Subject: Small six-axis arm for dispensing cells

Hello,

We supply sub-assemblies to machine builders. Several of them want a bench-mounted six-axis arm to build into cells that put grease and oil on driveline parts. We expect to take 1,500 a year. The works cost should stay under €9,000, without cabinet and valve.

It has to carry 5 kg at the tool flange and reach 700 mm from the waist axis to the wrist centre. Joint speeds from waist to flange are 180, 180, 225, 400, 330 and 480°/s. The waist must turn through at least 280°. The needle should return to within ±0.05 mm.

Cells are tight. The foot and its fittings may take 230 x 300 mm of bench, before hoses. The arm with its valve may weigh 55 kg at most, and one fitter with a hoist must be able to set it down. Builders complain about snagged cables, so only the fluid hose and the valve's pilot air may run outside. Oil drips on the arm all day. If power fails, no joint may sink.

It must fit what we already have:
- Tool flange to ISO 9409-1-31.5-4-M5.
- Our cabinet, with 200 V amplifiers for 1,200 W of motors in total. Its power cable fits a MIL-DTL-5015 socket, insert 28-21, and its signal cable a MIL-DTL-38999 III socket, insert 15-35.
- Air at 5 bar in 4 mm tube.
- Our air-piloted dispensing valve: body 58 mm across, M12 stud, fluid at 6 bar in a 6 mm hose.

Some builders will fit other tools later, so the valve and its hoses must come off without opening the arm.

Please send us a proposal.

Regards,
Purchasing, motion products

**Design reasoning**

**What 5 kg at 700 mm asks of each joint**

I start with the worst pose, the arm stretched out level. With the shoulder axis 150 mm ahead of the waist, a 250 mm upper arm, a 75 mm elbow offset and a 291 mm forearm, the wrist centre lies 150 + 250 + √(75² + 291²) = 700.5 mm out. The flange is 80 mm further. A round 290 mm forearm would reach only 699.5 mm, half a millimetre short.

At the shoulder, the payload gives 5 × 9.81 × 0.63 = 31 N m. I estimate 18 kg of links with their centre 0.3 m out, another 53 N m, so J2 holds 84 N m. At the elbow, the payload gives 19 N m, and about 6 kg of forearm and wrist at 0.2 m bring it to 30 N m. At J5 the payload at the flange face needs 5 × 9.81 × 0.08 = 3.9 N m, and I allow 0.3 for the wrist's own weight.

The waist carries no weight torque but has to swing an estimated 7.5 kg m². At 180°/s that is ½ × 7.5 × 3.14² = 37 J, which its stop must also survive.

The cabinet allows 1,200 W. I split it 400, 400, 200, 100, 50 and 50 W. A 400 W motor gives 400 / 314 = 1.27 N m at 3,000 rpm. Through 120:1 at 75% efficiency that is 114 N m, against the 84 needed. The elbow's 200 W through 100:1 gives 48 N m against 30. That size at the shoulder would fall short. J4 has 12 N m and J6 has 6. J5 is held to its reducer's 7 N m.

The gearing has to be free of play. An error of 0.05 mm at 780 mm is 0.22 arc minute, and an ordinary planetary gearbox has more backlash than that. So all six joints get strain-wave reducers. At full joint speed the motors turn at 3,330 to 4,400 rpm, and I will buy them for 4,500.

**Thirteen leads through a turning joint**

Cables may not hang outside, so they have to pass through the joints. One way is a hollow reducer with an ordinary motor beside it on a belt. A 60 mm square motor beside a 22 mm cable tube reaches 71 mm from the axis, while the shoulder drum is 64 mm in radius inside. The drum would have to grow, and there would be a belt in every main joint.

I choose a hollow motor on the joint's own axis instead. Motor, brake, encoder and reducer form one cartridge round a cable tube that turns with the driven link. For J1 it reaches 122 mm below its mounting face, so it stands inside the 186 mm column.

The tube's liner leaves 19.5 mm. Through J1 run five motor leads, five encoder leads, an air tube, a tool cable and an earth wire. The sum of their squared diameters is 159 mm², and 159 / 19.5² = 42% fill. That leaves room for the bundle to twist. Clips or ties on both sides of each joint from J1 to J5 keep the twist away from plugs and lugs.

J1 and J2 share one cartridge size, so its turned parts run at 3,000 a year. J3 and J4 use two smaller ones of the same layout. Each has a crossed roller bearing, which takes tilting by itself, so no second bearing is needed across the joint. Eight M6 of class 12.9 hold each large hub. At 13 kN each, friction carries 8 × 13,000 × 0.15 × 0.0275 = 430 N m, above the 340 N m peak. A dowel keeps the clocking.

**One side or two**

A forked upper arm is stiffer in twist, but two sides like this one would make it 2 × 139 = 278 mm wide. I make it one-sided. The forearm, 152 mm over its covers, then passes the arm's inner face with 6 mm to spare and can fold backwards. In bending, the open box sees about 6 MPa at the peak torque, so strength does not decide. It does twist under the off-centre weight, and two ribs cross it.

The J5 motor can't sit in line with its reducer: an 85 mm long motor would stick out of the forearm. It lies across the forearm, 116.9 mm behind the axis, and drives through a 20:32 belt. For J6 I considered a motor in the forearm with a bevel pair, but the bevels bring back the play. The motor goes into the wrist and drives its reducer directly. That half kilo costs about 1.5 N m at the elbow.

**Stops**

Over the waist's range one pin on the base and one dog under the shoulder are enough. Beside the waist guard, the pin has room for only a thin polyurethane sleeve, which takes a slow overrun. In a fast one, the pin's soft steel neck bends and spares the casting. J2 has two hardened 20 mm pins with thick sleeves, J3 two pads against a steel block, and J5 a sleeve on a small pin. J4 and J6 turn more than once round and rely on the controller.

**Making 1,500 a year**

The base would need a 28 kg billet, most of it turned to chips. High-pressure die casting can't form rooms wider than their mouths: the column is 142 mm wide inside, under a 110 mm bore. Permanent moulds for six cored castings tie up more tooling money than the cost aim invites. So the six links are sand cast in A356 on cores, with 1.2° draft, then milled. Iron would add some 7 kg in the base alone and, with the shoulder, break the mass limit.

The drum cover and the two forearm covers are die cast, and the other covers are moulded in PC-ABS with brass sleeves under their screws. Flat plates are laser cut, and cartridge parts are turned in steel and 6061. Reducers, bearings, motors, brakes, encoders, seals and sockets are bought.

Against oil, every cover sits on a foam gasket, and J1 to J4 have lip seals and O-rings. The bottom plate has no gasket, so that valve exhaust can leave there.

**Assembly, service and hoses**

Cartridges are built on the bench. J1 drops into the base, and the shoulder is screwed to it through the open tower. Then follow the J2 cartridge, upper arm, elbow, forearm and wrist. Leads are threaded bare and their contacts clicked into the plugs afterwards. J1 to J4 can be regreased through plugged ports; J5 and J6 are greased for life. Two M8 eyebolts screw in under the tower lid for the hoist.

The valve sits on a bracket on the flange. A post on the back of the foot and a mast on the elbow carry the fluid hose. I size the mast for a 100 N snag. Valve, bracket, hoses and post come off from outside. The mast is bonded in and stays on the arm.

**Check against the brief**

- Payload 5 kg at the flange: met on rated torque, J2 84 of 114 N m, J3 30 of 48, J5 4.2 of 7. The bearings' moment ratings are still to be confirmed. A 5 kg tool whose centre lies more than about 55 mm beyond the flange overloads J5.
- Reach: met, 700.5 mm.
- Speeds: to be tested under load; the gearing asks at most 4,400 rpm of the motors.
- Waist: met, 320° against the 280° asked.
- Repeatability: to be tested.
- Bench: met, 200 x 242 mm, or 258 mm deep over the hose fittings, within 230 x 300 mm; the cabinet's cable plugs are not counted. Behind the sockets 78 mm of the 300 is left for them, to be checked against their length.
- Mass: met, 46 kg with the valve, under the 55 kg limit. Hoist points are provided; the pose in which the arm hangs level from them is still to be worked out.
- Cables inside: met. Their life in twist is to be tested.
- Oil drips: to be tested. The buyer's oils must also be checked against PC-ABS, which some oils crack under load.
- Power loss: met. The J2 brake holds 2 × 120 = 240 N m against 84, and J3's 100 against 30. J4 to J6 hold 25, 25 and 16 N m against about 4 at most.
- Flange, cabinet, air and valve interfaces, 200 V and 1,200 W: met. The flange has four M5 on 31.5 mm and a 40 mm pilot. The base has the 28-21 and 15-35 sockets and a 4 mm air fitting. The bracket takes the M12 stud, and the post the 6 mm hose. The 200 V motors add up to 400 + 400 + 200 + 100 + 50 + 50 = 1,200 W.
- Removable valve and hoses: met.
- Cost: not costed; the parts list has to be priced against the €9,000 before release. The shared cartridge, sand castings and moulded covers serve it.

Weak spots: a fast waist overrun costs a pin, and the buyer has yet to be asked about that. With J2 near 90°, the forearm would touch the tower before the J3 pad has taken a full overrun, so the controller ends J3 earlier there. It also limits J3 when the arm leans back, where the elbow housing would meet the tower. Because of the mast, the controller also shortens J3's backward travel, and for the hoses it keeps J4 and J6 within ±180°. With J6 near 90°, a J5 overrun can touch a hose elbow. That stays open: the controller must end J5 earlier there, or the elbows must move.

design.py (build123d, millimetres) builds the pieces and their assembly, and ends with product, the parts list, where each made piece names the folder of its shop programs. Its other words: bodies: what moves as one, the first standing still; joins: how the copies of a body hold; joints: a tree, each at 0 in the pose drawn; after: joints that move first; couples: gears, screws, belts and cables; cables: drawn only; order: each copy with the way it comes from, and how far; show: about six seconds of the product at work; stands: false if it is held, hung or bolted down; mounted: what a wall, door or bench holds; yearly: how many are made in a year; spec: the ratings, loads, sizes and flows of such a product; drives: what moves each axis; tools: tool points with their payload; unit: two parts of one bought reducer or screw; tolerances: datums, sizes and fits that matter, by piece. Part 1 of 5:

FILE: design.py
"""Six-axis bench robot of 700 mm reach and 5 kg payload, carrying a dispensing valve."""

import math
from collections import defaultdict, namedtuple
from dataclasses import dataclass
from functools import cache

from build123d import *


# Axes. Each link has its own frame: x across, -y forward, z up.
J2_AHEAD, J2_HIGH, UPPER_ARM, ELBOW_OFFSET, FOREARM, FLANGE_OUT = 150, 350, 250, 75, 291, 80
POSE = {"J1": 8, "J2": -32, "J3": 24, "J4": 0, "J5": 96, "J6": 0}
LIMITS = {"J1": (-160, 160), "J2": (-33, 152), "J3": (-205, 70), "J4": (-190, 190), "J5": (-120, 120), "J6": (-360, 360)}

# Shop sizes
DRAFT, COVER_DRAFT = 1.2, 2
SLOPE = math.tan(math.radians(DRAFT))
LEAD_IN = 0.5
EDGE_BREAK = 0.4  # milled on the cut edges of the castings that a hand meets
PLAY = 0.04  # off the diameter of every spigot
TIGHT = 0.01  # on the diameter of a ball bearing's journal and seat
PRESS = 0.02  # off the reamed hole of a pressed pin
CAM_PRESS = 0.03  # on the seat of a pressed cam; the seat is ground to h5 and the cam's bore is H6, so that every pair is tight
NIP = 0.15  # left open beside a clamped bearing ring, so that the screws squeeze the ring
Thread = namedtuple("Thread", "pitch clear head sink key")
METRIC = {3: Thread(0.5, 3.4, 5.5, 6, 2.5), 4: Thread(0.7, 4.5, 7, 7.5, 3), 5: Thread(0.8, 5.5, 8.5, 9, 4), 6: Thread(1, 6.6, 10, 11, 5),
          8: Thread(1.25, 9, 13, 14, 6), 10: Thread(1.5, 11, 16, 18, 8), 12: Thread(1.75, 13.5, 18, 20, 10)}
DOWEL, DOWEL_LONG, CASE_DOWEL_IN = 4, 12, 5
HUB_PILOT = 3  # depth of a link's seat for its output hub
GASKET, GASKET_GAP = 2, 1.4  # closed-cell foam, squeezed 30%
RIM = 11  # width of a gasket face
SPOT_FACE = 1.5
WASHER_PLATE, WASHER_SPOT = 3, 32  # the steel ring under a hub's screws, and the spot faces that join to make its seat
ZERO_MARK, ZERO_MARK_DEEP = 2.5, 1.5  # a pair of marks across each joint lines up at its zero

# Latched plugs; no motor plug goes into an encoder's socket
Plug = namedtuple("Plug", "name thick wide long rows ways pitch")
BIG_PLUG, SMALL_PLUG = Plug("Motor plug 9 A", 9.6, 18, 12, 2, 4, 4.2), Plug("Motor plug 5 A", 7, 13, 10, 2, 4, 3)
SIGNAL_PLUG = Plug("Encoder plug", 4, 10, 6, 1, 7, 1.25)
PLUG_IN, PLUG_PLAY, SOCKET_WALL, LATCH_WIDE, LATCH_GAP, LATCH_THICK, BARB, BARB_LONG = 6, 0.1, 1.5, 3, 0.8, 0.8, 0.5, 2


class Bolts(namedtuple("Bolts", "thread circle count long start", defaults=[None])):
    """A circle of socket screws."""
    spots = property(lambda b: ring_of(b.circle, b.count, b.start))


@dataclass(frozen=True)
class Cartridge:
    """One size of joint drive. z runs from the mounting face toward the output; the motor lies below it."""
    size: int
    ratio: int
    watts: int
    ring: tuple  # rigid ring: diameter, width, pilot
    cup: tuple  # flexspline: diameter, length beyond the ring, boss, bore
    roller: tuple  # crossed roller bearing: bore, diameter, width
    oil_seal: tuple
    ball: tuple
    shaft_seal: tuple
    tube_seal: tuple  # keeps the grease out of the hollow motor shaft
    flange: tuple  # of the case: diameter, thickness
    body: float
    stator: tuple  # bore, diameter, length
    housing: float
    brake_long: float
    encoder: float
    case_bolts: Bolts
    ring_bolts: Bolts
    cup_bolts: Bolts
    cup_dowel: tuple  # diameter, length
    retainer_bolts: Bolts
    hub_bolts: Bolts
    brake_bolts: Bolts
    web: float  # of the driven link, under the hub's screws
    sunk: bool  # the case's screws lie in counterbores
    washer: float  # thickness of the plate under the hub's screws
    wave: tuple  # of the preload washer: thickness of its strip, nested turns
    grease_angles: tuple  # of inlet and outlet; the inlet lies midway between two of the ring's screws
    plug: Plug

    ring_back = property(lambda s: RING_SEAT - s.ring[1])
    cup_end = property(lambda s: RING_SEAT + s.cup[1])
    roller_at = property(lambda s: s.cup_end + CLAMP_DISC)
    case_top = property(lambda s: s.roller_at + s.roller[2] + SPIGOT)
    retainer_top = property(lambda s: s.case_top + s.oil_seal[2] + LIP)
    link_face = property(lambda s: s.retainer_top + RUNNING_GAP)
    hub_face = property(lambda s: s.link_face + HUB_PILOT)
    adapter_back = property(lambda s: s.ring_back - ADAPTER)
    front_ball = property(lambda s: s.ring_back - RING_SEAT - s.shaft_seal[2] - LIP - s.ball[2])
    adapter_nose = property(lambda s: s.front_ball - LIP)
    stator_at = property(lambda s: s.adapter_nose - RUNNING_GAP - s.stator[2])
    rear_ball = property(lambda s: s.stator_at - RUNNING_GAP - s.ball[2])
    housing_back = property(lambda s: s.rear_ball - WAVE_ROOM - 1)
    brake_disc = property(lambda s: s.housing_back - 6)
    brake_hub_end = property(lambda s: s.brake_disc - SPLINE_LONG / 2)
    brake_pilot = property(lambda s: s.ball[1] + 2)
    brake_back = property(lambda s: s.housing_back - s.brake_long)
    encoder_back = property(lambda s: s.brake_back - ENCODER_LONG)
    tube_end = property(lambda s: s.encoder_back - 1)
    shaft_end = property(lambda s: s.brake_back - 8.5)
    ball_seat = property(lambda s: s.ball[1] - TIGHT)
    tube = property(lambda s: s.tube_seal[0])
    shaft_tail = property(lambda s: s.tube_seal[1])
    grease_at = property(lambda s: (s.flange[1] + s.case_top) // 2 - 3)
    grease_way = property(lambda s: polar(s.ring[2] / 2 + 3, s.grease_angles[0]))
    grease_mouth = property(lambda s: polar(round(0.42 * s.cup[0]), s.grease_angles[0]))
    clamp = property(lambda s: sum(s.roller[:2]) // 2 - 1)
    cup_dowel_spots = property(lambda s: ring_of(s.cup[2] - s.cup_dowel[0] - 3, 2, 180 / s.cup_bolts.count))
    lead_at = property(lambda s: (4 - s.stator[1] / 2, 0))
    power_at = property(lambda s: (-(s.encoder + s.plug.thick) / 2 - SOCKET_WALL, 0))
    signal_at = property(lambda s: (6 - s.encoder / 2, 0))
    encoder_bolts = property(lambda s: Bolts(3, s.encoder + 8, 2, 8))
    dowel_at = property(lambda s: (0, -s.hub_bolts.circle / 2))
    case_dowel_at = property(lambda s: (-s.case_bolts.circle / 2, 0))


# Joint drives
RING_SEAT, CLAMP_DISC, SPIGOT, LIP, RUNNING_GAP, ADAPTER, HOUSING_FLANGE, CUP_BOSS, CUP_WALL = 3, 4, 2, 2, 2, 11, 5, 4, 0.7
CAM_HUB_END, CAM_FLAT_AT, SHAFT_FLAT, TUBE_WALL, ENCODER_LONG, ENCODER_EAR, ENCODER_WALL, GREASE_PLUG = 10, 4, 0.5, 1, 17, 3, 2, 5
BRAKE_SPIGOT, ENCODER_SPIGOT, CODE_HUB, CODE_LIP, CODE_SCREW_AT = 1.5, 1, 7, 0.7, 4
SPLINE_TEETH, SPLINE_TOOTH, SPLINE_HIGH, SPLINE_LONG, BRAKE_HUB_WALL = 12, 2.5, 1, 6, 1.7
RETAINING_RING, RING_GROOVE = (0.6, 1.5), (0.7, 0.4)  # along the axis, and across it
CORD, GROOVE_DEEP, GROOVE_WIDE = 1.5, 1.2, 1.9
THIN_CORD, THIN_GROOVE_DEEP, THIN_GROOVE_WIDE = 1, 0.8, 1.2
CLAMP_PITCH, CLAMP_GAP, SPANNER_HOLE, SPANNER_HOLES = 0.75, 0.3, 2.5, 6
SEAL_CONE, SEAL_CONE_ANGLE = 3, 20
WAVES, WAVE_WIDE, WAVE_FREE, WAVE_ROOM = 3, 2.5, 3.5, 2
GREASE_PLUG_LONG, GREASE_PLUG_SUNK, GREASE_DRILLING, GREASE_WAY, GREASE_SEAL_SEAT, GREASE_BALL = 4, 0.5, 2.5, 2, 4.2, 2.5
S32 = Cartridge(32, 120, 400, ring=(110, 14, 90), cup=(82, 28, 52, 28), roller=(60, 90, 13), oil_seal=(70, 85, 8), ball=(30, 42, 7),
                shaft_seal=(30, 40, 4), tube_seal=(22, 28, 4), flange=(142, 13), body=112, stator=(49, 76, 38), housing=84, brake_long=22, encoder=56,
                case_bolts=Bolts(6, 127, 8, 25), ring_bolts=Bolts(5, 100, 12, 40), cup_bolts=Bolts(8, 40, 8, 16, 0), cup_dowel=(5, 10),
                retainer_bolts=Bolts(4, 101, 6, 12), hub_bolts=Bolts(6, 55, 8, 20), brake_bolts=Bolts(4, 64, 3, 25, 0), web=8, sunk=False,
                washer=WASHER_PLATE, wave=(0.5, 1), grease_angles=(120, 240), plug=BIG_PLUG)
S25 = Cartridge(25, 100, 200, ring=(85, 10, 68), cup=(64, 24, 42, 22), roller=(45, 70, 10), oil_seal=(52, 65, 7), ball=(25, 37, 7),
                shaft_seal=(25, 35, 4), tube_seal=(18, 24, 3), flange=(114, 16), body=88, stator=(39, 60, 28), housing=66, brake_long=18, encoder=46,
                case_bolts=Bolts(5, 101, 8, 20), ring_bolts=Bolts(4, 75, 12, 35), cup_bolts=Bolts(6, 32, 8, 12, 0), cup_dowel=(4, 10),
                retainer_bolts=Bolts(3, 80, 6, 12), hub_bolts=Bolts(5, 41, 8, 20), brake_bolts=Bolts(3, 50, 3, 20, 0), web=9, sunk=True,
                washer=WASHER_PLATE, wave=(0.4, 1), grease_angles=(0, 210), plug=BIG_PLUG)
S17 = Cartridge(17, 50, 100, ring=(60, 7, 48), cup=(44, 20, 29, 15), roller=(30, 55, 10), oil_seal=(38, 50, 7), ball=(17, 26, 5),
                shaft_seal=(17, 25, 4), tube_seal=(12, 16, 3), flange=(90, 8), body=72, stator=(26, 42, 40), housing=47, brake_long=18, encoder=36,
                case_bolts=Bolts(4, 81, 6, 16), ring_bolts=Bolts(3, 54, 12, 30), cup_bolts=Bolts(4, 21.5, 6, 10, 0), cup_dowel=(3, 8),
                retainer_bolts=Bolts(3, 64, 4, 12), hub_bolts=Bolts(4, 28, 6, 16, 0), brake_bolts=Bolts(3, 34, 3, 20, 0), web=9, sunk=False,
                washer=0, wave=(0.2, 2), grease_angles=(0, 180), plug=SMALL_PLUG)
CARTRIDGES = S32, S25, S17
LEAD_HOLE, GREASE_HOLE, CUP_PILOT = 5, 7, 3.5

# Wrist reducer, size 14, with its own bearing and greased for life; z runs from its back to its output face
UNIT_D, UNIT_FLANGE, UNIT_PILOT, UNIT_CASE, UNIT_OUT, UNIT_LONG, UNIT_RECESS, UNIT_CUP = 70, 16, 56, 23, 40, 27, 44, 36
UNIT_CAM, UNIT_HUB_END, UNIT_SCREW_AT, UNIT_FLOOR, UNIT_LID = (1.5, 7.5), 14, 11, 19, 3
UNIT_BOLTS, OUTPUT_BOLTS, TRUNNION_BOLTS = Bolts(3, 63, 6, 25), Bolts(3, 31, 6, 12, 15), Bolts(3, 31, 6, 25, 45)
UNIT_SEAL, INPUT_SEAL, INPUT_BALL, TRUNNION_BALL, TRUNNION_BORE, TRUNNION_LONG = (40, 50, 4), (8, 16, 4), (8, 16, 5), (40, 52, 7), 22, 22
UNIT_DOWEL, UNIT_DOWEL_LONG, UNIT_DOWEL_AT, INPUT_SEAL_AT = 3, 8, (-12.5, 0), -2

# Wrist motors with their brakes, 40 square, and the J5 belt
SERVO, SERVO_FLANGE, SERVO_CASE, SERVO_LONG, SERVO_PILOT, SERVO_SHAFT, SERVO_OUT, SERVO_FLAT, J6_ADAPTER = 40, 5, 69, 85, 30, 8, 25, 13, 11
SERVO_BOLTS = Bolts(4, 46, 2, 10, 45)
HEADER_FACE, HEADER_DEEP, HEADER_WIDE, HEADER_HIGH, HEADER_PLUGS = 1, 7.5, 33, 9, ((SMALL_PLUG, 6.5), (SIGNAL_PLUG, -9))
BELT_PITCH, BELT_WIDE, BELT_BACK, BELT_X, BELT_CENTRES, MOTOR_TEETH, INPUT_TEETH = 3, 6, 1.2, 65.25, 116.9, 20, 32
PULLEY_WIDE, PULLEY_FLANGE, PULLEY_GROOVE, PULLEY_DEEP, PITCH_LINE, PULLEY_HUB, KEY = 7, 1, 2.1, 1.25, 0.38, (16, 6), (2, 6)
MOTOR_PLATE, MOTOR_PLATE_X, MOTOR_SLOT, MOTOR_PLATE_SPOTS = (48, 76, 5), 47, 4, ((-13, -31), (-13, 31), (13, -31), (13, 31))

# Tool flange, ISO 9409-1-31.5-4-M5
ISO_BOLTS, ISO_PILOT, ISO_RECESS, ISO_DOWEL, ISO_STEP = Bolts(5, 31.5, 4, 16), 40, 20, 5, 6
ISO_PILOT_TURNED = ISO_PILOT - PLAY / 2  # the middle of h8
FLANGE_SCREW_ANGLES = 75, 105, 165, 195, 255, 285

# Base
FOOT_X, FOOT_FRONT, FOOT_BACK, FOOT_TAIL, FOOT_BOSS, FOOT_THICK, FOOT_BOSS_HIGH, FOOT_BOLT = 84, -84, 112, 126, 16, 17, 23, 10
COLUMN_R, COLUMN_BACK, BASE_TOP, BASE_WALL, BASE_DECK, BASE_RECESS, BOTTOM_PLATE = 82, 104, 186, 11, 21, 7, 4
PANEL_Y, PANEL_Z, PANEL_WIDE, PANEL_HIGH, PANEL_RIM, PLATE = 99, 98, 126, 142, 13, 3
POWER_AT, SIGNAL_AT, AIR_AT, EARTH_AT, BATTERY_AT = (26, 64), (-32, 58), (-22, 82.5), (-7, 66), (0, 122)  # on the panel
# The cabinet's two cables differ in shell, coupling and gender, so that neither goes on the other's socket
Socket = namedtuple("Socket", "name at flange thick bolts shell rear pitch pins")
POWER_SOCKET = Socket("Power socket", POWER_AT, 50.8, 3.2, Bolts(3, 56.1, 4, 6), 44.5, 41.3, 4.8, True)  # MIL-DTL-5015, 28-21
SIGNAL_SOCKET = Socket("Signal socket", SIGNAL_AT, 31, 2.5, Bolts(3, 34.8, 4, 6), 25.4, 22, 2.3, False)  # MIL-DTL-38999 III, 15-35
SOCKETS, SOCKET_DEEP, SOCKET_OUT = (POWER_SOCKET, SIGNAL_SOCKET), 20, 20
BATTERY_BOX, LID_SCREWS, CELL_PITCH = (64, 56, 16), ((-37, 0), (37, 0)), 15.4
BOX_SCREWS = tuple((x, y) for x, _ in LID_SCREWS for y in (-25, 25))
BOARD, BOARD_SPOTS, STANDOFF_LONG, BOARD_PLUG_PITCH = (94, 46, 1.6), ((-42, -8), (-42, 17), (42, -8), (42, 17)), 25, 14
BOARD_HEADER, BOARD_CELL_PLUG = (14, 5), -22
FOOT_DOWEL, FOOT_DOWEL_DEEP, FOOT_SPOT_FACE, FOOT_SEAT = 8, 10, 22, FOOT_BOSS_HIGH - SPOT_FACE
BASE_EARTH_AT, BASE_EARTH_SUNK = (-43, 87), 7  # behind the panel
# Stops: a polyurethane sleeve on a steel pin. J2's sleeves take a whole overrun. J1's has room only to take a slow one; in a fast one the neck
# of its soft pin bends and holds, at less than its seat bears, and the pin is then renewed.
Buffer = namedtuple("Buffer", "name shank sunk pin d high held")
J1_BUFFER, J2_BUFFER = Buffer("J1", 18, 50, 16, 24, 20, "glue"), Buffer("J2", 20, 50, 20, 40, 40, "press")
OVERTRAVEL, WAIST_STOP_R, WAIST_STOP_Z, WAIST_STOP_BOSS = 1, 86.5, 212, (44, 27, 8)
J2_BUFFERS_ALONG, J2_BUFFER_BOSS, J2_BUFFER_PRESS = (45, 40), 32, 0.03
POST_AT, POST_D, POST_HIGH, POST_THREAD, POST_STUD, POST_HEAD, POST_PORT, POST_TURN = (71, 129), 16, 112, 12, 18, 76, 65, 25
POST_HEAD_D, POST_FLAT, POST_FLAT_LONG = 18, 7.5, 19
HOSE_D, HOSE_WRAP, PORT_THREAD, PORT_IN, COUPLING_LONG, ELBOW_LEG = 6, 10, 5, 4, 22, 16
HOSE_PAIR = (HOSE_D / 2, 0, HOSE_WRAP / 2), (-HOSE_WRAP / 2, 0, HOSE_D / 2)

# Shoulder
SHOULDER_FLOOR = BASE_TOP + S32.link_face
TOWER_R, TOWER_FRONT, TOWER_FLARE, TOWER_LOW, TOWER_TOP, SHOULDER_WALL, TOWER_LEDGE = 78, -121, -116, 250, 424, 8, 12
DRUM_R, DRUM_END, J2_FACE, DRUM_RING, SCOOP_R, DRUM_LUG_LONG, DRUM_LUG_ANGLE = 72, -130, 40, 22, 74, 14, 30
DOG_LOW, DOG_STEP, GUARD_D, GUARD_HIGH, GUARD_WALL = 216, 235, 144, 47, 2.5
EYEBOLT, EYEBOLT_IN, EYEBOLT_SEAT, EYEBOLT_SPOTS = 8, 13, 22, ((-56, -60), (56, -60))  # for eyebolts DIN 580 M8, under the tower's lid
GUARD_MIDDLE = (S32.flange[1] + S32.link_face) / 2
GUARD_SCREWS, GUARD_TURNS, GUARD_SEAM = (22, 42), (5, 185), 0.3  # heights and angles on the reducer case

# Upper arm
ARM_IN, ARM_OUT, ARM_LOW_R, ARM_TOP_R, ARM_FLOOR, ARM_LOW_HUB, ARM_TOP_HUB, ARM_BLEND = 82, 131, 64, 52, 8, 61, 56, 7
ARM_RIBS, ARM_RIB_TOP = (100, 165), 106
SKIRT_GAP = 0.7  # between each turned reducer case and the milled skirt round it
STOP_ANGLE, STOP_SEAT, STOP_X, STOP_BLOCK = 75, 46, 88, (37, 20, 25)  # a plain head, as high as the pads that meet it
STOP_TAIL, STOP_SCREW, STOP_SLOT_CORNER = (17, 12), Bolts(6, 20, 1, 20, 0), 4.5

# Elbow housing
ELBOW_R, ELBOW_END, J3_FACE, J4_FACE, ELBOW_HALF, ELBOW_BACK, ELBOW_WALL, ELBOW_EDGE = 60, -78, 38, -55, 68, 120, 6, 24
ELBOW_FRONT, ELBOW_TOP, ELBOW_BACK_TOP, ELBOW_BACK_LOW, NOSE_R, ELBOW_SCOOP, J3_RING, J4_RING = -50, 131, 118, 22, 52, 59, 17, 15
J3_DOG_END, J3_DOG_R, STOP_PAD, STOP_PAD_R = 80, 78, (11, 16, 20), 62
ELBOW_RELIEF = ELBOW_SCOOP + 2.5
MAST_AT, MAST_FOOT, MAST_D, MAST_HIGH, MAST_IN = (-26, -22), 129, 10, 139, 20
VALVE_AT, VALVE_BLOCK, VALVE_SCREWS, VALVE_PORTS, TOOL_SOCKET_AT = (12, 54), (50, 22, 26), ((-20, 0), (20, 0)), ((-8, 0), (8, 0)), (22, 81)

# Forearm; its frame lies on J4, above J3
FORE_BACK, J5_MOTOR_Y = J4_FACE - S17.link_face, BELT_CENTRES - FOREARM
FORE_HALF, FORE_DEEP, CHEEK_R, CHEEK_IN, FORK_ROOT, FORK_CORNER, FORK_STOCK, FORE_WALL = 64, 52, 47, 36, -208, 11, 3, 6
J5_SEAT, TRUNNION_SEAT, ACCESS_HOLE = 42, -38, 38

# Wrist; its frame lies at the wrist centre
WRIST_HALF, WRIST_DEEP, WRIST_FRONT, WRIST_BACK, WRIST_EDGE, WRIST_WALL = 34, 39, -38, 60, 8, 5
WRIST_PAD, WRIST_DECK = 25, 10
J5_BUFFER, J5_STOP_R = Buffer("J5", 10, 9, 10, 24, 9, "press"), 35  # behind the trunnion, under the side cover
TRUNNION_COLLAR, J5_DOG_R, J5_DOG_THICK, J5_DOG_FLANK, J5_DOG_TIP, J5_DOG_ROOT = 43, 34, 5, 20, 2, 8.5

# Dispenser, along z from the tool flange
BRACKET_D, BRACKET_HIGH, ACTUATOR_D, ACTUATOR_END, VALVE_D, VALVE_END, VALVE_NUT, VALVE_THREAD = 56, 16, 58, 49, 50, 98, (29, 115), 12
NOZZLE_D, NOZZLE_END, NOZZLE_BORE, TIP_THREAD, TIP_END, NEEDLE_END, HOSE_PORT = 18, 169, 4, 6, 193, 208, 23
NOZZLE_IN, TIP_IN = 28, 12  # two diameters of thread in acetal

# Harness
POWER_D = {"J1": 5, "J2": 5, "J3": 4, "J4": 3.5, "J5": 3.5, "J6": 3.5}
SIGNAL_D, EARTH_D, HARNESS_BEND, CLIP_WALL, CLIP_REACH = 3, 2, 20, 1, 7
LUG_THICK, LUG_LONG, LUG_BARREL, EARTH_SCREW, TIE_THICK, TIE_WIDE = 0.8, 14, 3.4, 8, 1, 3.6
TOWER_RUN, ARM_RUN, FORE_RUN, WRIST_RUN = 285, 126.5, -62, -22
ELBOW_RUN, ELBOW_TURN, J4_LOOP_Y = (36, 25), (-28, 36), 80  # y and z beside the J3 motor; x and z, and y, behind the J4 motor
BASE_CLIP, TOWER_CLIP, ELBOW_CLIP, FORE_CLIP, WRIST_TIE = 32, -52, -52, -232, -64
BIG_CLIP, ARM_CLIP, SMALL_CLIP, J3_CLIP = 18, 16, 10, 7
J3_CLIP_AT, J3_CLIP_TURN, J3_CLIP_RUN = (22, -26, 3), -65, 20  # under the elbow's cap
EARTH_BOSS, EARTH_SPOT, EARTH_ASIDE, EARTH_BELOW, LUG_SPREAD = 10, 11, 33, 2, 30  # a link's earth screw stands beside the bundle
ELBOW_EARTH_AT, WRIST_EARTH_AT, WRIST_EARTH_RUN = (-48, 81, 62), (-14, 45, -28), -3


def ring_of(circle, count, start=None):
    """Points spaced evenly on a circle; the first lies half a step from x, unless its angle is given."""
    start = 180 / count if start is None else start
    return [polar(circle / 2, start + 360 * k / count) for k in range(count)]


def polar(radius, angle):
    return radius * math.cos(math.radians(angle)), radius * math.sin(math.radians(angle))


def corners(x0, x1, y0, y1, r):
    """The corner circles of a rounded rectangle."""
    return (x1 - r, y0 + r, r), (x1 - r, y1 - r, r), (x0 + r, y1 - r, r), (x0 + r, y0 + r, r)


def both_sides(*spots):
    return tuple((x, side * y) for x, y in spots for side in (1, -1))


def moved(spots, to):
    return tuple((x + to[0], y + to[1]) for x, y in spots)


def shrunk(circles, by):
    return tuple((x, y, r - by) for x, y, r in circles)


def crowned(half, low, high, r, crown=100):
    """A rounded rectangle whose top and bottom fall away from the middle by the draft."""
    fall = (half - r) * SLOPE
    a, b, c, d = corners(-half, half, low + fall, high - fall, r)
    return a, b, (0, high - crown, crown), c, d, (0, low + crown, crown)


def centred(wide, high, r, at=(0, 0)):
    return corners(at[0] - wide / 2, at[0] + wide / 2, at[1] - high / 2, at[1] + high / 2, r)


# Outlines are bands round circles (x, y, radius), anticlockwise; a negative radius is a hollow bend.
COLUMN_PLAN = ((0, 0, COLUMN_R), *corners(-COLUMN_R, COLUMN_R, 0, COLUMN_BACK, 18)[1:3])
COLUMN_ROOM = ((0, 0, COLUMN_R - BASE_WALL), *corners(BASE_WALL - COLUMN_R, COLUMN_R - BASE_WALL, 0, PANEL_Y - 10, 18)[1:3])
FOOT_SPOTS = tuple((x, y) for x in (-FOOT_X, FOOT_X) for y in (FOOT_FRONT, FOOT_BACK))
BOTTOM_SPOTS = (0, -65), (-65, 0), (65, 0), (-48, 83), (48, 83)
TOWER_PLAN = (0, 0, TOWER_R), (-TOWER_R - 70, -20, -70), (TOWER_FLARE + 18, TOWER_FRONT + 18, 18), (TOWER_R - 15, TOWER_FRONT + 15, 15)
DRUM_LUGS = tuple(ring_of(2 * DRUM_R, 4, DRUM_LUG_ANGLE))
DRUM_LUG = (DRUM_R + 9, -11, -8), (DRUM_R - 1, 0, 8), (DRUM_R + 9, 11, -8), (0, 0, DRUM_R + 0.5)  # blend, lug, blend and rim: distance, angle, radius
DRUM_FLANGE = tuple((*polar(out, DRUM_LUG_ANGLE + 90 * k + turn), r)
                    for k in range(4) for out, turn, r in (DRUM_LUG if k % 2 else DRUM_LUG[1:]))  # two lugs run out straight to the parting
ARM_SIDE = (0, 0, ARM_LOW_R), (0, UPPER_ARM, ARM_TOP_R)
FORE_SIDE = ((-FOREARM, 0, CHEEK_R), (-220, -12, FORE_DEEP - 12), (FORE_BACK - 21, 20 - FORE_DEEP, 20), (FORE_BACK - 40, 0, 40),
             (FORE_BACK - 21, FORE_DEEP - 20, 20), (-220, 12, FORE_DEEP - 12))
ELBOW_SECTION = crowned(ELBOW_HALF, ELBOW_BACK_LOW, ELBOW_BACK_TOP, ELBOW_EDGE)
WRIST_SECTION = crowned(WRIST_HALF, -WRIST_DEEP, WRIST_DEEP, WRIST_EDGE)
WRIST_ROOM = centred(2 * (WRIST_HALF - WRIST_WALL), 2 * (WRIST_DEEP - WRIST_WALL), 16)
PANEL = centred(PANEL_WIDE, PANEL_HIGH, 18, (0, PANEL_Z))
ELBOW_CAP_ANGLES = 10, 100, 190, 280
ELBOW_MOUTH = tuple(c for a in ELBOW_CAP_ANGLES for c in ((*polar(44, a - 20), 8), (*polar(53, a), -6), (*polar(44, a + 20), 8), (*polar(14, a + 45), 39.5)))

# Covers stand on z = 0, on their lip and their screws' lands, which in a plastic one are brass sleeves; the window is the opening that each one closes
Cover = namedtuple("Cover", "outline window high edge screw spots plastic wider_wells", defaults=[True, 0])
COVER_SLEEVE, COVER_SLEEVE_HOLE, WIDER_WELLS = (3.8, 5), 4.92, 0.5  # room round screws and heads for the scatter of a moulding's shrinkage
TOWER_LID = Cover(TOWER_PLAN, shrunk(TOWER_PLAN, RIM), 7.5, 3.5, 3, ((-12, -115.5), (-107, -111.5), (72.5, -70), (-72.5, -10), (-36, 63), (51, 51.5)),
                  wider_wells=WIDER_WELLS)
DRUM_COVER = Cover(DRUM_FLANGE, ((0, 0, DRUM_R - SHOULDER_WALL),), 10, 4, 4, DRUM_LUGS, plastic=False)
ARM_COVER = Cover(ARM_SIDE, shrunk(ARM_SIDE, RIM), 8, 3.5, 3, ((-57.5, 12), (57.5, 12), (-45.5, 258), (45.5, 258),
                                                                 (0, -58), (-51.5, 135), (51.5, 135), (0, 296)),
                  wider_wells=WIDER_WELLS)
ELBOW_CAP = Cover(((0, 0, ELBOW_R - 1.5),), ELBOW_MOUTH, 21, 10, 3, tuple(polar(52.5, a) for a in ELBOW_CAP_ANGLES))
REAR_COVER = Cover(ELBOW_SECTION, shrunk(ELBOW_SECTION, RIM), 18, 14, 3, ((62, 48), (62, 92), (-62, 48), (-62, 92)))  # swings past the drum
SIDE_COVER = Cover(FORE_SIDE, shrunk(FORE_SIDE, RIM), 12, 6, 3, both_sides((-322, 27), (-256, 43.5), (-195, 46), (-126, 46)), plastic=False)
SIGHT_HOLE, SIGHT_SPOTS = 5, ((-301, 0), (-152, 24))  # plugged holes in the side cover
WRIST_CAP = Cover(WRIST_SECTION, WRIST_ROOM, 8, 3.5, 3, both_sides((-27.5, 32), (27.5, 32)))
PANEL_COVER = Cover(PANEL, shrunk(PANEL, PANEL_RIM), PLATE, 0, 3, moved(both_sides((-59, 40), (59, 40), (-25, 67), (25, 67)), (0, PANEL_Z)), plastic=False)
PANEL_SEAL = PANEL_COVER._replace(outline=shrunk(PANEL, 6), spots=())  # in a step of the base, inside the screws
COVER_WALL, COVER_SIDE, COVER_LIP, COVER_SEAT, COVER_SCREW = 2.5, 3, 1.2, 4, 10
SLEEVE, SLEEVE_HOLE, GUARD_SLEEVE, WASHER_SCREW, SCREW_WASHER = (3.2, 4.5), 4.42, 3, 8, (7, 0.5)

BASE = Location()
SHOULDER = Rot(0, 0, POSE["J1"])
ARM = SHOULDER * Pos(0, -J2_AHEAD, J2_HIGH) * Rot(POSE["J2"], 0, 0)
ELBOW = ARM * Pos(0, 0, UPPER_ARM) * Rot(POSE["J3"], 0, 0)
FORE = ELBOW * Pos(0, 0, ELBOW_OFFSET) * Rot(0, -POSE["J4"], 0)
WRIST = FORE * Pos(0, -FOREARM, 0) * Rot(POSE["J5"], 0, 0)


def facing(way, x=0, y=0, z=0):
    """A plane through a point that looks along an axis; on upright planes, the plane's y is up."""
    normal, across = {"+x": ((1, 0, 0), (0, 1, 0)), "-x": ((-1, 0, 0), (0, -1, 0)), "+y": ((0, 1, 0), (-1, 0, 0)),
                      "-y": ((0, -1, 0), (1, 0, 0)), "+z": ((0, 0, 1), (1, 0, 0)), "-z": ((0, 0, -1), (-1, 0, 0))}[way]
    return Plane((x, y, z), across, normal)


TOOL = WRIST * facing("-y", y=-FLANGE_OUT).location * Rot(0, 0, POSE["J6"])


# ---------------------------------------------------------------- Features

def band(circles, inset=0):
    """The face inside a band drawn taut round circles."""
    circles = [(Vector(x, y), r - inset) for x, y, r in circles]
    if len(circles) == 1:
        return Face(Wire.make_circle(circles[0][1], Plane(circles[0][0])))
    pairs = list(zip(circles, circles[1:] + circles[:1]))
    normals = [math.degrees(math.atan2((b - a).Y, (b - a).X) - math.acos((ra - rb) / (b - a).length)) for (a, ra), (b, rb) in pairs]
    edges = []
    for k, ((a, ra), (b, rb)) in enumerate(pairs):
        sweep_angle = (normals[k] - normals[k - 1]) % 360 - (360 if ra < 0 else 0)
        edges.append(Edge.make_three_point_arc(*(a + Vector(polar(ra, normals[k - 1] + f * sweep_angle)) for f in (0, 0.5, 1))))
        edges.append(Edge.make_line(a + Vector(polar(ra, normals[k])), b + Vector(polar(rb, normals[k]))))
    return Face(Wire(edges))


def pad(plane, circles, high, inset=0, taper=0, mode=Mode.ADD):
    """Extrudes an outline from a plane."""
    return extrude(plane * band(circles, inset), high, dir=plane.z_dir, taper=taper, mode=mode)


def boss(plane, radius, high, taper=0, spots=((0, 0),), mode=Mode.ADD):
    """Round bosses, or with Mode.SUBTRACT round pockets, from a plane."""
    tip = radius - abs(high) * math.tan(math.radians(taper))
    turned([(0, 0), (2 * radius, 0), (2 * tip, high), (0, high)], plane, spots, mode)


def turned(profile, plane=Plane.XY, spots=((0, 0),), mode=Mode.ADD):
    """Revolves a profile of (diameter, z) or (diameter, z, chamfer) about the plane's normal, at each spot."""
    points, path = [Vector(p[0] / 2, 0, p[1]) for p in profile], []
    for k, (point, given) in enumerate(zip(points, profile)):
        beside = points[k - 1], points[(k + 1) % len(points)]
        path += [point + (other - point).normalized() * given[2] for other in beside] if len(given) > 2 else [point]
    with BuildPart(mode=Mode.PRIVATE) as body:
        revolve(Face(Wire.make_polygon(path)), Axis.Z)
    add([plane.location * Pos(x, y) * body.part.solid() for x, y in spots], mode=mode)


def edges_at(part, axis, value):
    """The edges that lie in one plane across an axis."""
    return [e for e in part.edges() if all(abs((e @ t).dot(axis.direction) - value) < 1e-4 for t in (0, 0.3, 0.7))]


def drilled(plane, d, deep, spots=((0, 0),)):
    """Plain holes into the face that the plane looks out of."""
    boss(plane, d / 2, -deep, spots=spots, mode=Mode.SUBTRACT)


def cleared(plane, d, high, spots=((0, 0),)):
    """Spot faces: all that stands over the plane is cut away."""
    boss(plane, d / 2, high, spots=spots, mode=Mode.SUBTRACT)


def bored(plane, d, deep):
    """A seat with its lead-in."""
    turned([(0, 0), (d + 2 * LEAD_IN, 0), (d, -LEAD_IN), (d, -deep), (0, -deep)], plane, mode=Mode.SUBTRACT)


def tapped(plane, thread, engaged, spots=((0, 0),)):
    """Blind threads for screws that go in so far; the drill goes three pitches further."""
    pitch = METRIC[thread].pitch
    core, deep = thread - pitch, math.ceil(engaged + 1.5 * pitch)
    end = deep + 3 * pitch
    turned([(0, 0), (thread, 0), (thread, -deep), (core, -deep), (core, -end), (0, -end - 0.18 * core)], plane, spots, Mode.SUBTRACT)


def dowel_hole(plane, d, deep, spots=((0, 0),)):
    """Blind reamed holes, with the drill's run-out under them."""
    pilot = round(d - 0.2, 1)
    turned([(0, 0), (d, 0), (d, -deep - 0.5), (pilot, -deep - 0.5), (pilot, -deep - 1.5), (0, -deep - 1.5 - 0.18 * pilot)], plane, spots, Mode.SUBTRACT)


def screw_holes(plane, bolts, deep, sunk=0):
    """Clearance holes for a circle of screws, counterbored if their heads are sunk."""
    drilled(plane, METRIC[bolts.thread].clear, deep, bolts.spots)
    if sunk:
        drilled(plane, METRIC[bolts.thread].sink, sunk, bolts.spots)


def zero_mark(plane):
    drilled(plane.offset(1), ZERO_MARK, ZERO_MARK_DEEP + 1)


def radial(plane, radius, angle, z):
    """A plane that looks outward from a cylinder about another plane's normal."""
    return Plane(plane.location * Rot(0, 0, angle) * facing("+x", radius, z=z).location)


def sink_for(bolts):
    return bolts.thread + 0.5


def flat_on(d, z0, z1, mode=Mode.SUBTRACT):
    """The flat on the +x side of a shaft."""
    with Locations((d / 2 - SHAFT_FLAT, 0, z0)):
        Box(2, d, z1 - z0, align=(Align.MIN, Align.CENTER, Align.MIN), mode=mode)


# ---------------------------------------------------------------- Cast links: a skin, less a room, then machined

def hub_seat(plane, s):
    """What a link needs to bolt to an output hub: pilot, cable hole, screw holes and dowel hole. The plane is the cartridge's mounting face."""
    far = plane.offset(s.hub_face + s.web)
    bored(plane.offset(s.link_face).reverse(), s.oil_seal[0], HUB_PILOT)
    through = s.web + SPOT_FACE + 1
    drilled(far.offset(SPOT_FACE + 1), s.tube + 4, through)
    drilled(far.offset(SPOT_FACE + 1), DOWEL + PLAY, through, [s.dowel_at])
    screw_holes(far, s.hub_bolts, s.web)
    return far


def cartridge_seat(plane, s, wall):
    """Pilot bore, dowel hole and threads for a cartridge."""
    bolts = s.case_bolts
    bored(plane, s.ring[0], wall + 1)
    dowel_hole(plane, DOWEL + PLAY, DOWEL_LONG - CASE_DOWEL_IN, [s.case_dowel_at])
    tapped(plane, bolts.thread, bolts.long - s.flange[1] + s.sunk * sink_for(bolts), bolts.spots)


def cover_threads(plane, cover):
    tapped(plane, cover.screw, COVER_SCREW - COVER_SEAT, cover.spots)


def clip_foot(bore):
    """From the middle of a clip's loop: how far aside its screw stands, and how far below its tab lies."""
    return bore / 2 + CLIP_WALL + CLIP_REACH, bore / 2 + CLIP_WALL


def clip_seat(plane):
    cleared(plane, 18, 3)
    tapped(plane, 4, 6)


def earth_boss(seat, long, wall=None):
    """Leaves a boss standing in a casting's room: on its floor, or on the wall that lies at that spot of the seat's plane."""
    if wall:
        pad(seat.offset(SPOT_FACE), ((0, 0, EARTH_BOSS / 2), (*wall, EARTH_BOSS / 2)), -long, mode=Mode.SUBTRACT)
    else:
        boss(seat.offset(SPOT_FACE), EARTH_BOSS / 2, -long, -3, mode=Mode.SUBTRACT)


def earth_seat(plane, lugs=2):
    """Spot face and thread for an earth screw; both are masked from the paint."""
    cleared(plane, EARTH_SPOT, 3)
    tapped(plane, 4, EARTH_SCREW - lugs * LUG_THICK)


J1_MOUNT = facing("+z", z=BASE_TOP)
PANEL_FACE, WAIST_STOP = facing("+y", y=PANEL_Y), facing("+z", 0, WAIST_STOP_R, WAIST_STOP_Z)
BASE_EARTH = Plane(PANEL_FACE.location * Pos(*BASE_EARTH_AT, -BASE_EARTH_SUNK))
FOOT_DOWELS = (-FOOT_X, 0), (FOOT_X, 0)
BASE_MARK = radial(J1_MOUNT, COLUMN_R - (BASE_TOP - 10) * SLOPE, 180, -10)


@cache
def base_skin():
    with BuildPart() as skin:
        pad(Plane.XY, corners(-FOOT_X - 12, FOOT_X + 12, FOOT_FRONT - 12, FOOT_TAIL + 12, FOOT_BOSS), FOOT_THICK, taper=3)
        fillet(edges_at(skin, Axis.Z, FOOT_THICK), 3)
        pad(Plane.XY, COLUMN_PLAN, BASE_TOP - 2, taper=DRAFT)
        fillet(edges_at(skin, Axis.Z, BASE_TOP - 2), 4)
        fillet(min(skin.faces().filter_by(Plane.XY), key=lambda f: abs(f.center().Z - FOOT_THICK)).inner_wires()[0].edges(), 6)
        boss(Plane.XY, FOOT_BOSS, FOOT_BOSS_HIGH, 3, [(x, FOOT_FRONT) for x in (-FOOT_X, FOOT_X)])
        for side in (1, -1):
            lug = [(side * x, y, FOOT_BOSS) for x, y in ((FOOT_X, FOOT_BACK), (FOOT_X, FOOT_TAIL), (FOOT_X - 14, FOOT_TAIL))]
            pad(Plane.XY, lug[::side], FOOT_BOSS_HIGH, taper=3)
        boss(facing("+z", z=BASE_TOP - 3), S32.flange[0] / 2 + 1, 3, 3)
        pad(facing("+z", y=WAIST_STOP_R, z=BASE_TOP - 8), centred(*WAIST_STOP_BOSS), WAIST_STOP_Z - BASE_TOP + 8, taper=DRAFT)  # carries the J1 stop
    return skin.part


@cache
def base_room():
    with BuildPart() as room:
        pad(facing("+z", z=BASE_DECK), COLUMN_ROOM, BASE_TOP - 2 * BASE_DECK, taper=DRAFT)
        fillet(edges_at(room, Axis.Z, BASE_DECK) + edges_at(room, Axis.Z, BASE_TOP - BASE_DECK), 3)
        pad(Plane.XY, COLUMN_ROOM, BASE_DECK + 1, inset=12)
        pad(PANEL_FACE.offset(-20), PANEL_COVER.window, 30)
        pad(WAIST_STOP, corners(-15, 15, -WAIST_STOP_BOSS[1] / 2, 8, 8), -J1_BUFFER.sunk - 8, mode=Mode.SUBTRACT)
        pad(BASE_EARTH.offset(SPOT_FACE), ((-30, 0, 6), (0, 0, 6)), -15, mode=Mode.SUBTRACT)
    return room.part


def make_base():
    with BuildPart() as base:
        add(base_skin())
        add(base_room(), mode=Mode.SUBTRACT)
        cartridge_seat(J1_MOUNT, S32, BASE_DECK)
        drilled(facing("+z", z=FOOT_BOSS_HIGH), METRIC[FOOT_BOLT].clear, FOOT_BOSS_HIGH, FOOT_SPOTS)
        cleared(facing("+z", z=FOOT_SEAT), FOOT_SPOT_FACE, 3, FOOT_SPOTS)
        dowel_hole(facing("-z"), FOOT_DOWEL, FOOT_DOWEL_DEEP, FOOT_DOWELS)  # for the bench's two locating pins
        drilled(facing("+z", *POST_AT, FOOT_BOSS_HIGH), POST_THREAD, FOOT_BOSS_HIGH)
        dowel_hole(WAIST_STOP, J1_BUFFER.shank, J1_BUFFER.sunk)
        cleared(BASE_EARTH, 13, 3)
        tapped(BASE_EARTH, 4, EARTH_SCREW - LUG_THICK)
        zero_mark(BASE_MARK)
        pad(PANEL_FACE, PANEL, 10, inset=-1, mode=Mode.SUBTRACT)  # seat of the connector plate
        pad(PANEL_FACE, PANEL_SEAL.outline, -GASKET_GAP, inset=COVER_LIP, mode=Mode.SUBTRACT)
        tapped(PANEL_FACE, PANEL_COVER.screw, 5, PANEL_COVER.spots)
        pad(Plane.XY, COLUMN_ROOM, BASE_RECESS, inset=-1, mode=Mode.SUBTRACT)  # seat of the bottom plate
        tapped(facing("-z", z=BASE_RECESS), 4, 6, BOTTOM_SPOTS)
    return base.part


def on_j2(x):
    return facing("+x", x, -J2_AHEAD, J2_HIGH)


def j2_buffers():
    """Where the upper arm's flanks meet their buffers, just past each limit."""
    spots = []
    for limit, along, side in zip(LIMITS["J2"], J2_BUFFERS_ALONG, (-1, 1)):
        aside = ARM_LOW_R - along * (ARM_LOW_R - ARM_TOP_R) / UPPER_ARM + J2_BUFFER.d / 2
        spots.append(polar(math.hypot(along, aside), 90 + limit + side * (OVERTRAVEL + math.degrees(math.atan2(aside, along)))))
    return spots


J2_MOUNT, BUFFER_FACE, TOWER_FACE = on_j2(J2_FACE), on_j2(TOWER_R - 2), facing("+z", z=TOWER_TOP)
DRUM_FACE = facing("-x", DRUM_END, -J2_AHEAD, J2_HIGH)
TOWER_CLIP_SEAT = Plane((-clip_foot(BIG_CLIP)[0], TOWER_CLIP, TOWER_RUN - clip_foot(BIG_CLIP)[1]), (-1, 0, 0), (0, 0, 1))
SHOULDER_EARTH = facing("+z", -EARTH_ASIDE, TOWER_CLIP, TOWER_RUN - EARTH_BELOW)
EYEBOLT_FACE = TOWER_FACE.offset(-SPOT_FACE)
SHOULDER_MARKS = facing("-x", -TOWER_R, z=TOWER_LOW + 10), radial(J2_MOUNT, DRUM_R, 270, -5)


def tower(wall, low, top):
    """The tower, drafted both ways from the height of J2."""
    waist = facing("+z", z=J2_HIGH) * band(TOWER_PLAN, wall - (TOWER_TOP - J2_HIGH) * SLOPE)
    extrude(waist, top - J2_HIGH, taper=DRAFT)
    extrude(-waist, J2_HIGH - low, taper=DRAFT)


@cache
def shoulder_skin():
    with BuildPart() as skin:
        tower(0, TOWER_LOW, TOWER_TOP)
        fillet(edges_at(skin, Axis.Z, TOWER_LOW), 5)
        boss(on_j2(DRUM_END), DRUM_R, J2_FACE - DRUM_END)
        fillet(skin.edges(Select.NEW).filter_by(lambda e: e.center().X < J2_FACE - 1), 5)
        pad(DRUM_FACE.offset(-DRUM_LUG_LONG), DRUM_FLANGE, DRUM_LUG_LONG)
        cleared(J2_MOUNT, 2 * SCOOP_R, 60)
        boss(facing("-z", z=TOWER_LOW + 1), GUARD_D / 2 - 0.5, TOWER_LOW + 1 - SHOULDER_FLOOR, 3)
        pad(facing("-z", z=TOWER_LOW + 2), corners(-30, 30, -115, -73, 12), TOWER_LOW + 2 - DOG_STEP, taper=15)  # stop dog, in two steps
        fillet(edges_at(skin, Axis.Z, DOG_STEP), 3)
        pad(facing("-z", z=TOWER_LOW + 2), corners(-21, 21, -108, -73.5, 13), TOWER_LOW + 2 - DOG_LOW, taper=12)
        fillet(edges_at(skin, Axis.Z, DOG_LOW), 4)
    return skin.part


@cache
def shoulder_room():
    floor = BASE_TOP + S32.hub_face + S32.web + SPOT_FACE
    with BuildPart() as room:
        tower(SHOULDER_WALL, floor, TOWER_TOP - TOWER_LEDGE)
        fillet(edges_at(room, Axis.Z, floor) + edges_at(room, Axis.Z, TOWER_TOP - TOWER_LEDGE), 3)
        pad(TOWER_FACE.offset(-TOWER_LEDGE - 1), TOWER_LID.window, TOWER_LEDGE + 1)
        wrap = 2 * (SCOOP_R + SHOULDER_WALL)
        turned([(0, -DRUM_RING), (2 * DRUM_R, -DRUM_RING), (wrap, -SHOULDER_WALL), (wrap, 60), (0, 60)], J2_MOUNT, mode=Mode.SUBTRACT)
        for x, y in j2_buffers():
            pad(BUFFER_FACE, [(f * x, f * y, J2_BUFFER_BOSS / 2) for f in (1, 0.85)], -J2_BUFFER.sunk - 8, mode=Mode.SUBTRACT)
        boss(on_j2(DRUM_END), DRUM_R - SHOULDER_WALL, J2_FACE - DRUM_RING - DRUM_END)
        boss(TOWER_CLIP_SEAT.offset(SPOT_FACE), 6, -20, -5, mode=Mode.SUBTRACT)
        earth_boss(SHOULDER_EARTH, 28)
        for x, y in EYEBOLT_SPOTS:
            pad(TOWER_FACE, ((x, y, EYEBOLT_SEAT / 2 - 1), (2 * x, y, EYEBOLT_SEAT / 2 - 1)), -EYEBOLT_IN - 11, mode=Mode.SUBTRACT)
    return room.part


def make_shoulder():
    with BuildPart() as shoulder:
        add(shoulder_skin())
        add(shoulder_room(), mode=Mode.SUBTRACT)
        cleared(hub_seat(J1_MOUNT, S32), WASHER_SPOT, 3, S32.hub_bolts.spots)
        cartridge_seat(J2_MOUNT, S32, DRUM_RING)
        cleared(BUFFER_FACE, J2_BUFFER.d + 2, 5, j2_buffers())
        dowel_hole(BUFFER_FACE, J2_BUFFER.shank - J2_BUFFER_PRESS, J2_BUFFER.sunk, j2_buffers())
        cleared(EYEBOLT_FACE, EYEBOLT_SEAT, 3, EYEBOLT_SPOTS)
        tapped(EYEBOLT_FACE, EYEBOLT, EYEBOLT_IN, EYEBOLT_SPOTS)
        for mark in SHOULDER_MARKS:
            zero_mark(mark)
        cover_threads(TOWER_FACE, TOWER_LID)
        cover_threads(DRUM_FACE, DRUM_COVER)
        clip_seat(TOWER_CLIP_SEAT)
        earth_seat(SHOULDER_EARTH)
    return shoulder.part


ARM_FACE = facing("+x", ARM_OUT)
ARM_HUBS = (facing("+x", J2_FACE), S32, ARM_LOW_R, ARM_LOW_HUB), (facing("+x", J3_FACE, z=UPPER_ARM), S25, ARM_TOP_R, ARM_TOP_HUB)
ARM_CLIP_SEATS = [facing("+x", ARM_RUN - clip_foot(ARM_CLIP)[1], clip_foot(ARM_CLIP)[0], z) for z in ARM_RIBS]

ARM_EARTH = facing("+x", ARM_RUN - EARTH_BELOW, -EARTH_ASIDE, ARM_RIBS[0])
STOP_FACE = Plane(Pos(STOP_X, 0, UPPER_ARM) * Rot(STOP_ANGLE, 0, 0) * Pos(0, 0, STOP_SEAT))
STOP_SLOT = centred(STOP_BLOCK[0] + 2 * STOP_SLOT_CORNER, STOP_BLOCK[1] + PLAY, STOP_SLOT_CORNER)


def hub_radius(radius, x):
    return radius - 0.2 - (ARM_OUT - x) * SLOPE


ARM_GREASE = [radial(mount, hub_radius(radius, mount.origin.X + s.grease_at), angle, s.grease_at)  # over the plugs at each joint's zero
              for mount, s, radius, _ in ARM_HUBS for angle in s.grease_angles]
ARM_MARKS = [radial(mount, hub_radius(radius, end + 4), 270, end + 4 - mount.origin.X) for mount, _, radius, end in ARM_HUBS]


@cache
def upper_arm_room():
    with BuildPart() as room:
        pad(facing("-x", ARM_OUT), ARM_COVER.window, ARM_OUT - ARM_IN - ARM_FLOOR, taper=2)
        fillet(edges_at(room, Axis.X, ARM_IN + ARM_FLOOR), 4)
        for mount, s, radius, _ in ARM_HUBS:
            boss(mount.offset(s.hub_face + s.web + SPOT_FACE), radius + 1, -40, -5, mode=Mode.SUBTRACT)
        for z in ARM_RIBS:
            pad(facing("+x", ARM_IN), centred(140, 8, 2, (0, z)), ARM_RIB_TOP - ARM_IN, taper=2, mode=Mode.SUBTRACT)
        for seat in ARM_CLIP_SEATS:
            boss(seat.offset(SPOT_FACE), 6, -35, -3, mode=Mode.SUBTRACT)
        earth_boss(ARM_EARTH, 40)
    return room.part


def hub_blend(z, radius):
    """The hollow blend from a hub into the arm's inner face; it runs out at the arm's rounded edges."""
    face, foot = facing("-x", ARM_IN, z=z), hub_radius(radius, ARM_IN - ARM_BLEND) - 0.1
    with BuildPart(mode=Mode.PRIVATE) as blend:
        boss(face.offset(-1), foot + ARM_BLEND, ARM_BLEND + 1)
        with Locations(face.offset(ARM_BLEND - 0.1)):
            Torus(foot + ARM_BLEND, ARM_BLEND, mode=Mode.SUBTRACT)
        pad(facing("-x", ARM_IN + 1), ARM_SIDE, ARM_BLEND + 1, inset=3, taper=10, mode=Mode.INTERSECT)
    return blend.part


@cache
def upper_arm_skin():
    with BuildPart() as skin:
        pad(facing("-x", ARM_OUT), ARM_SIDE, ARM_OUT - ARM_IN, taper=DRAFT)
        fillet(edges_at(skin, Axis.X, ARM_IN), 4)
        for mount, s, radius, end in ARM_HUBS:
            boss(facing("-x", ARM_OUT, z=mount.origin.Z), hub_radius(radius, ARM_OUT), ARM_OUT - end, DRAFT)
            add(hub_blend(mount.origin.Z, radius))
            boss(mount.offset(s.link_face - 2), s.body / 2 - 1.5, -50, -DRAFT, mode=Mode.SUBTRACT)
    return skin.part


def make_upper_arm():
    with BuildPart() as arm:
        add(upper_arm_skin())
        add(upper_arm_room(), mode=Mode.SUBTRACT)
        for mount, s, _, _ in ARM_HUBS:
            drilled(mount.offset(s.link_face), s.body + 2 * SKIRT_GAP, 50)
            cleared(hub_seat(mount, s), WASHER_SPOT, 3, s.hub_bolts.spots)
        cover_threads(ARM_FACE, ARM_COVER)
        for seat in ARM_CLIP_SEATS:
            clip_seat(seat)
        earth_seat(ARM_EARTH)
        pad(STOP_FACE, STOP_SLOT, 8, mode=Mode.SUBTRACT)
        tapped(STOP_FACE, STOP_SCREW.thread, STOP_SCREW.long + sink_for(STOP_SCREW) - STOP_TAIL[1], STOP_SCREW.spots)
        for hole in ARM_GREASE:
            drilled(hole.offset(1), GREASE_HOLE, 9)
        for mark in ARM_MARKS:
            zero_mark(mark)
    return arm.part


J3_MOUNT, J4_MOUNT = facing("+x", J3_FACE), facing("-y", 0, J4_FACE, ELBOW_OFFSET)
ELBOW_CAP_FACE, REAR_FACE, MAST_FACE = facing("-x", ELBOW_END), facing("+y", y=ELBOW_BACK), facing("+z", *MAST_AT, MAST_FOOT)
ELBOW_MARKS = radial(J3_MOUNT, ELBOW_R - (J3_FACE - 5) * SLOPE, 270, -5), radial(J4_MOUNT, NOSE_R, 90, -4)
J4_RISE = Vector(-ELBOW_TURN[0], 0, ELBOW_OFFSET - ELBOW_TURN[1])  # of the harness, up to the axis behind the J4 motor
J4_CLIP_LOOP = Plane(Vector(0, J4_LOOP_Y, ELBOW_OFFSET) - J4_RISE / 2, Vector(0, 1, 0).cross(J4_RISE), (0, 1, 0))
J3_CLIP_LOOP = Plane(ELBOW_CAP_FACE.location * Pos(*J3_CLIP_AT) * Rot(0, 0, J3_CLIP_TURN))
ELBOW_EARTH = facing("+y", *ELBOW_EARTH_AT)
ELBOW_CLIPS = [(Plane(loop.location * Pos(clip_foot(bore)[0], 0, -clip_foot(bore)[1])), bore)
               for loop, bore in ((Plane((ELBOW_CLIP, *ELBOW_RUN), (0, 0, 1), (0, 1, 0)), ARM_CLIP), (J4_CLIP_LOOP, SMALL_CLIP), (J3_CLIP_LOOP, J3_CLIP))]
# The two ends of the J3 dog, whose pads meet the stop block just past each limit
DOG_ENDS = [Plane(Rot(STOP_ANGLE - limit - side * OVERTRAVEL, 0, 0)
                  * Plane((J3_DOG_END, side * (STOP_BLOCK[1] / 2 + STOP_PAD[2]), STOP_PAD_R), (1, 0, 0), (0, -side, 0)).location)
            for limit, side in zip(LIMITS["J3"], (-1, 1))]


def elbow_box(wall, back):
    """The J4 housing: a pillow that tapers toward its back, drafted both ways from the middle plane."""
    nose_r = ELBOW_EDGE + 4
    y, run = ELBOW_FRONT + nose_r, ELBOW_BACK - ELBOW_FRONT - nose_r
    side = ((y, ELBOW_TOP - nose_r, nose_r), (y, nose_r, nose_r), (y + 1.5 * run, 1.5 * ELBOW_BACK_LOW + nose_r, nose_r),
            (y + 1.5 * run, 1.5 * ELBOW_BACK_TOP - 0.5 * ELBOW_TOP - nose_r, nose_r))
    pad(facing("+x"), side, ELBOW_HALF - wall, inset=wall, taper=DRAFT)
    fillet(faces().sort_by(Axis.X)[-1].edges(), ELBOW_EDGE - wall)
    mirror(about=Plane.YZ)
    split(bisect_by=facing("-y", y=back))


@cache
def elbow_skin():
    lean = 2 * SLOPE
    back, front = ([(at.Y, at.Z, 2) for out in (-13, STOP_PAD[1] / 2) for at in [end.from_local_coords((0, side * out, -2))]]
                   for end, side in zip(DOG_ENDS, (-1, 1)))
    dog, rise = (*back, (0, 0, J3_DOG_R), *front[::-1]), J3_DOG_END - J3_FACE
    with BuildPart() as skin:
        elbow_box(0, ELBOW_BACK)
        turned([(0, ELBOW_END), (2 * ELBOW_R + lean * ELBOW_END, ELBOW_END), (2 * ELBOW_R, 0), (2 * ELBOW_R - lean * J3_DOG_END, J3_DOG_END), (0, J3_DOG_END)], facing("+x"))
        fillet(skin.edges(Select.NEW), 8)
        boss(J4_MOUNT, NOSE_R, -40)
        boss(J3_MOUNT, ELBOW_RELIEF, 60, -DRAFT, mode=Mode.SUBTRACT)
        pad(J3_MOUNT, dog, rise, inset=-rise * SLOPE, taper=DRAFT)
        boss(J3_MOUNT, ELBOW_SCOOP, 60, -DRAFT, mode=Mode.SUBTRACT)
    return skin.part


@cache
def elbow_room():
    with BuildPart() as room:
        elbow_box(ELBOW_WALL, ELBOW_BACK - RIM)
        pad(REAR_FACE.offset(-RIM - 1), REAR_COVER.window, RIM + 1)
        boss(facing("+x", ELBOW_END + RIM), ELBOW_R - 6.5, J3_FACE - J3_RING - ELBOW_END - RIM)
        pad(ELBOW_CAP_FACE.offset(-RIM), ELBOW_MOUTH, RIM)
        wrap = 2 * (ELBOW_RELIEF + ELBOW_WALL)
        turned([(0, -J3_RING), (2 * ELBOW_R - 4, -J3_RING), (wrap, -ELBOW_WALL), (wrap, 60), (0, 60)], J3_MOUNT, mode=Mode.SUBTRACT)
        drilled(J4_MOUNT, S17.flange[0] + 4, J4_RING)
        boss(J4_MOUNT.offset(-J4_RING), S17.ring[0] / 2 + 2, -100)
        drilled(MAST_FACE, 2 * MAST_D, MAST_IN + 6)
        for (seat, _), root in zip(ELBOW_CLIPS, ((16, -14), (19, 27), (10, 0))):
            pad(seat, ((0, 0, 5), (*root, 6)), -13, mode=Mode.SUBTRACT)
        earth_boss(ELBOW_EARTH, 16, (16, 0))
    return room.part


def make_elbow_housing():
    with BuildPart() as elbow:
        add(elbow_skin())
        add(elbow_room(), mode=Mode.SUBTRACT)
        cartridge_seat(J3_MOUNT, S25, J3_RING)
        cleared(J4_MOUNT, 2 * NOSE_R + 2, 10)
        cartridge_seat(J4_MOUNT, S17, J4_RING)
        cover_threads(ELBOW_CAP_FACE, ELBOW_CAP)
        cover_threads(REAR_FACE, REAR_COVER)
        cleared(MAST_FACE, MAST_D + 4, 5)
        dowel_hole(MAST_FACE, MAST_D, MAST_IN)
        for seat, _ in ELBOW_CLIPS:
            tapped(seat, 4, 6)
        earth_seat(ELBOW_EARTH)
        for mark in ELBOW_MARKS:
            zero_mark(mark)
    return elbow.part


J4_OUTPUT = facing("-y", y=J4_FACE)
SIDE_FACES = facing("+x", FORE_HALF), Plane((-FORE_HALF, 0, 0), (0, 1, 0), (-1, 0, 0))
J5_UNIT = facing("-x", J5_SEAT + UNIT_FLANGE, -FOREARM)
J5_MOTOR = facing("+x", MOTOR_PLATE_X, J5_MOTOR_Y)
J5_STOP = facing("-x", TRUNNION_SEAT - TRUNNION_BALL[2], J5_STOP_R - FOREARM)
FORE_CLIP_SEAT = Plane((FORE_RUN + clip_foot(SMALL_CLIP)[1], FORE_CLIP, clip_foot(SMALL_CLIP)[0]), (0, 0, 1), (-1, 0, 0))
FORE_EARTH = Plane((FORE_RUN + EARTH_BELOW, FORE_CLIP, EARTH_ASIDE), (0, 0, -1), (-1, 0, 0))
NECK_GREASE = [radial(J4_OUTPUT, NOSE_R, angle, S17.grease_at) for angle in S17.grease_angles]  # over the plugs at J4's zero
FORE_MARKS = radial(J4_OUTPUT, NOSE_R, 90, 6), facing("-z", -CHEEK_IN - 4, -FOREARM, -CHEEK_R)
FORK = corners(-CHEEK_IN, CHEEK_IN, -FOREARM - CHEEK_R - 25, FORK_ROOT, FORK_CORNER)
MOTOR_POCKET = centred(MOTOR_PLATE[0] + 2 * MOTOR_SLOT, MOTOR_PLATE[1] + 2, 7)


@cache
def forearm_skin():
    with BuildPart() as skin:
        pad(facing("+x", -FORE_HALF), FORE_SIDE, 2 * FORE_HALF)
        for way in ("+z", "-z"):
            pad(facing(way, z=-60 if way == "+z" else 60), FORK, 60, inset=FORK_STOCK - 60 * SLOPE, taper=DRAFT, mode=Mode.SUBTRACT)
        turned([(0, RUNNING_GAP), (2 * NOSE_R, RUNNING_GAP), (2 * NOSE_R, 20), (2 * NOSE_R - 4, 75), (0, 75)], J4_OUTPUT)
        fillet(skin.edges(Select.NEW), 8)
    return skin.part
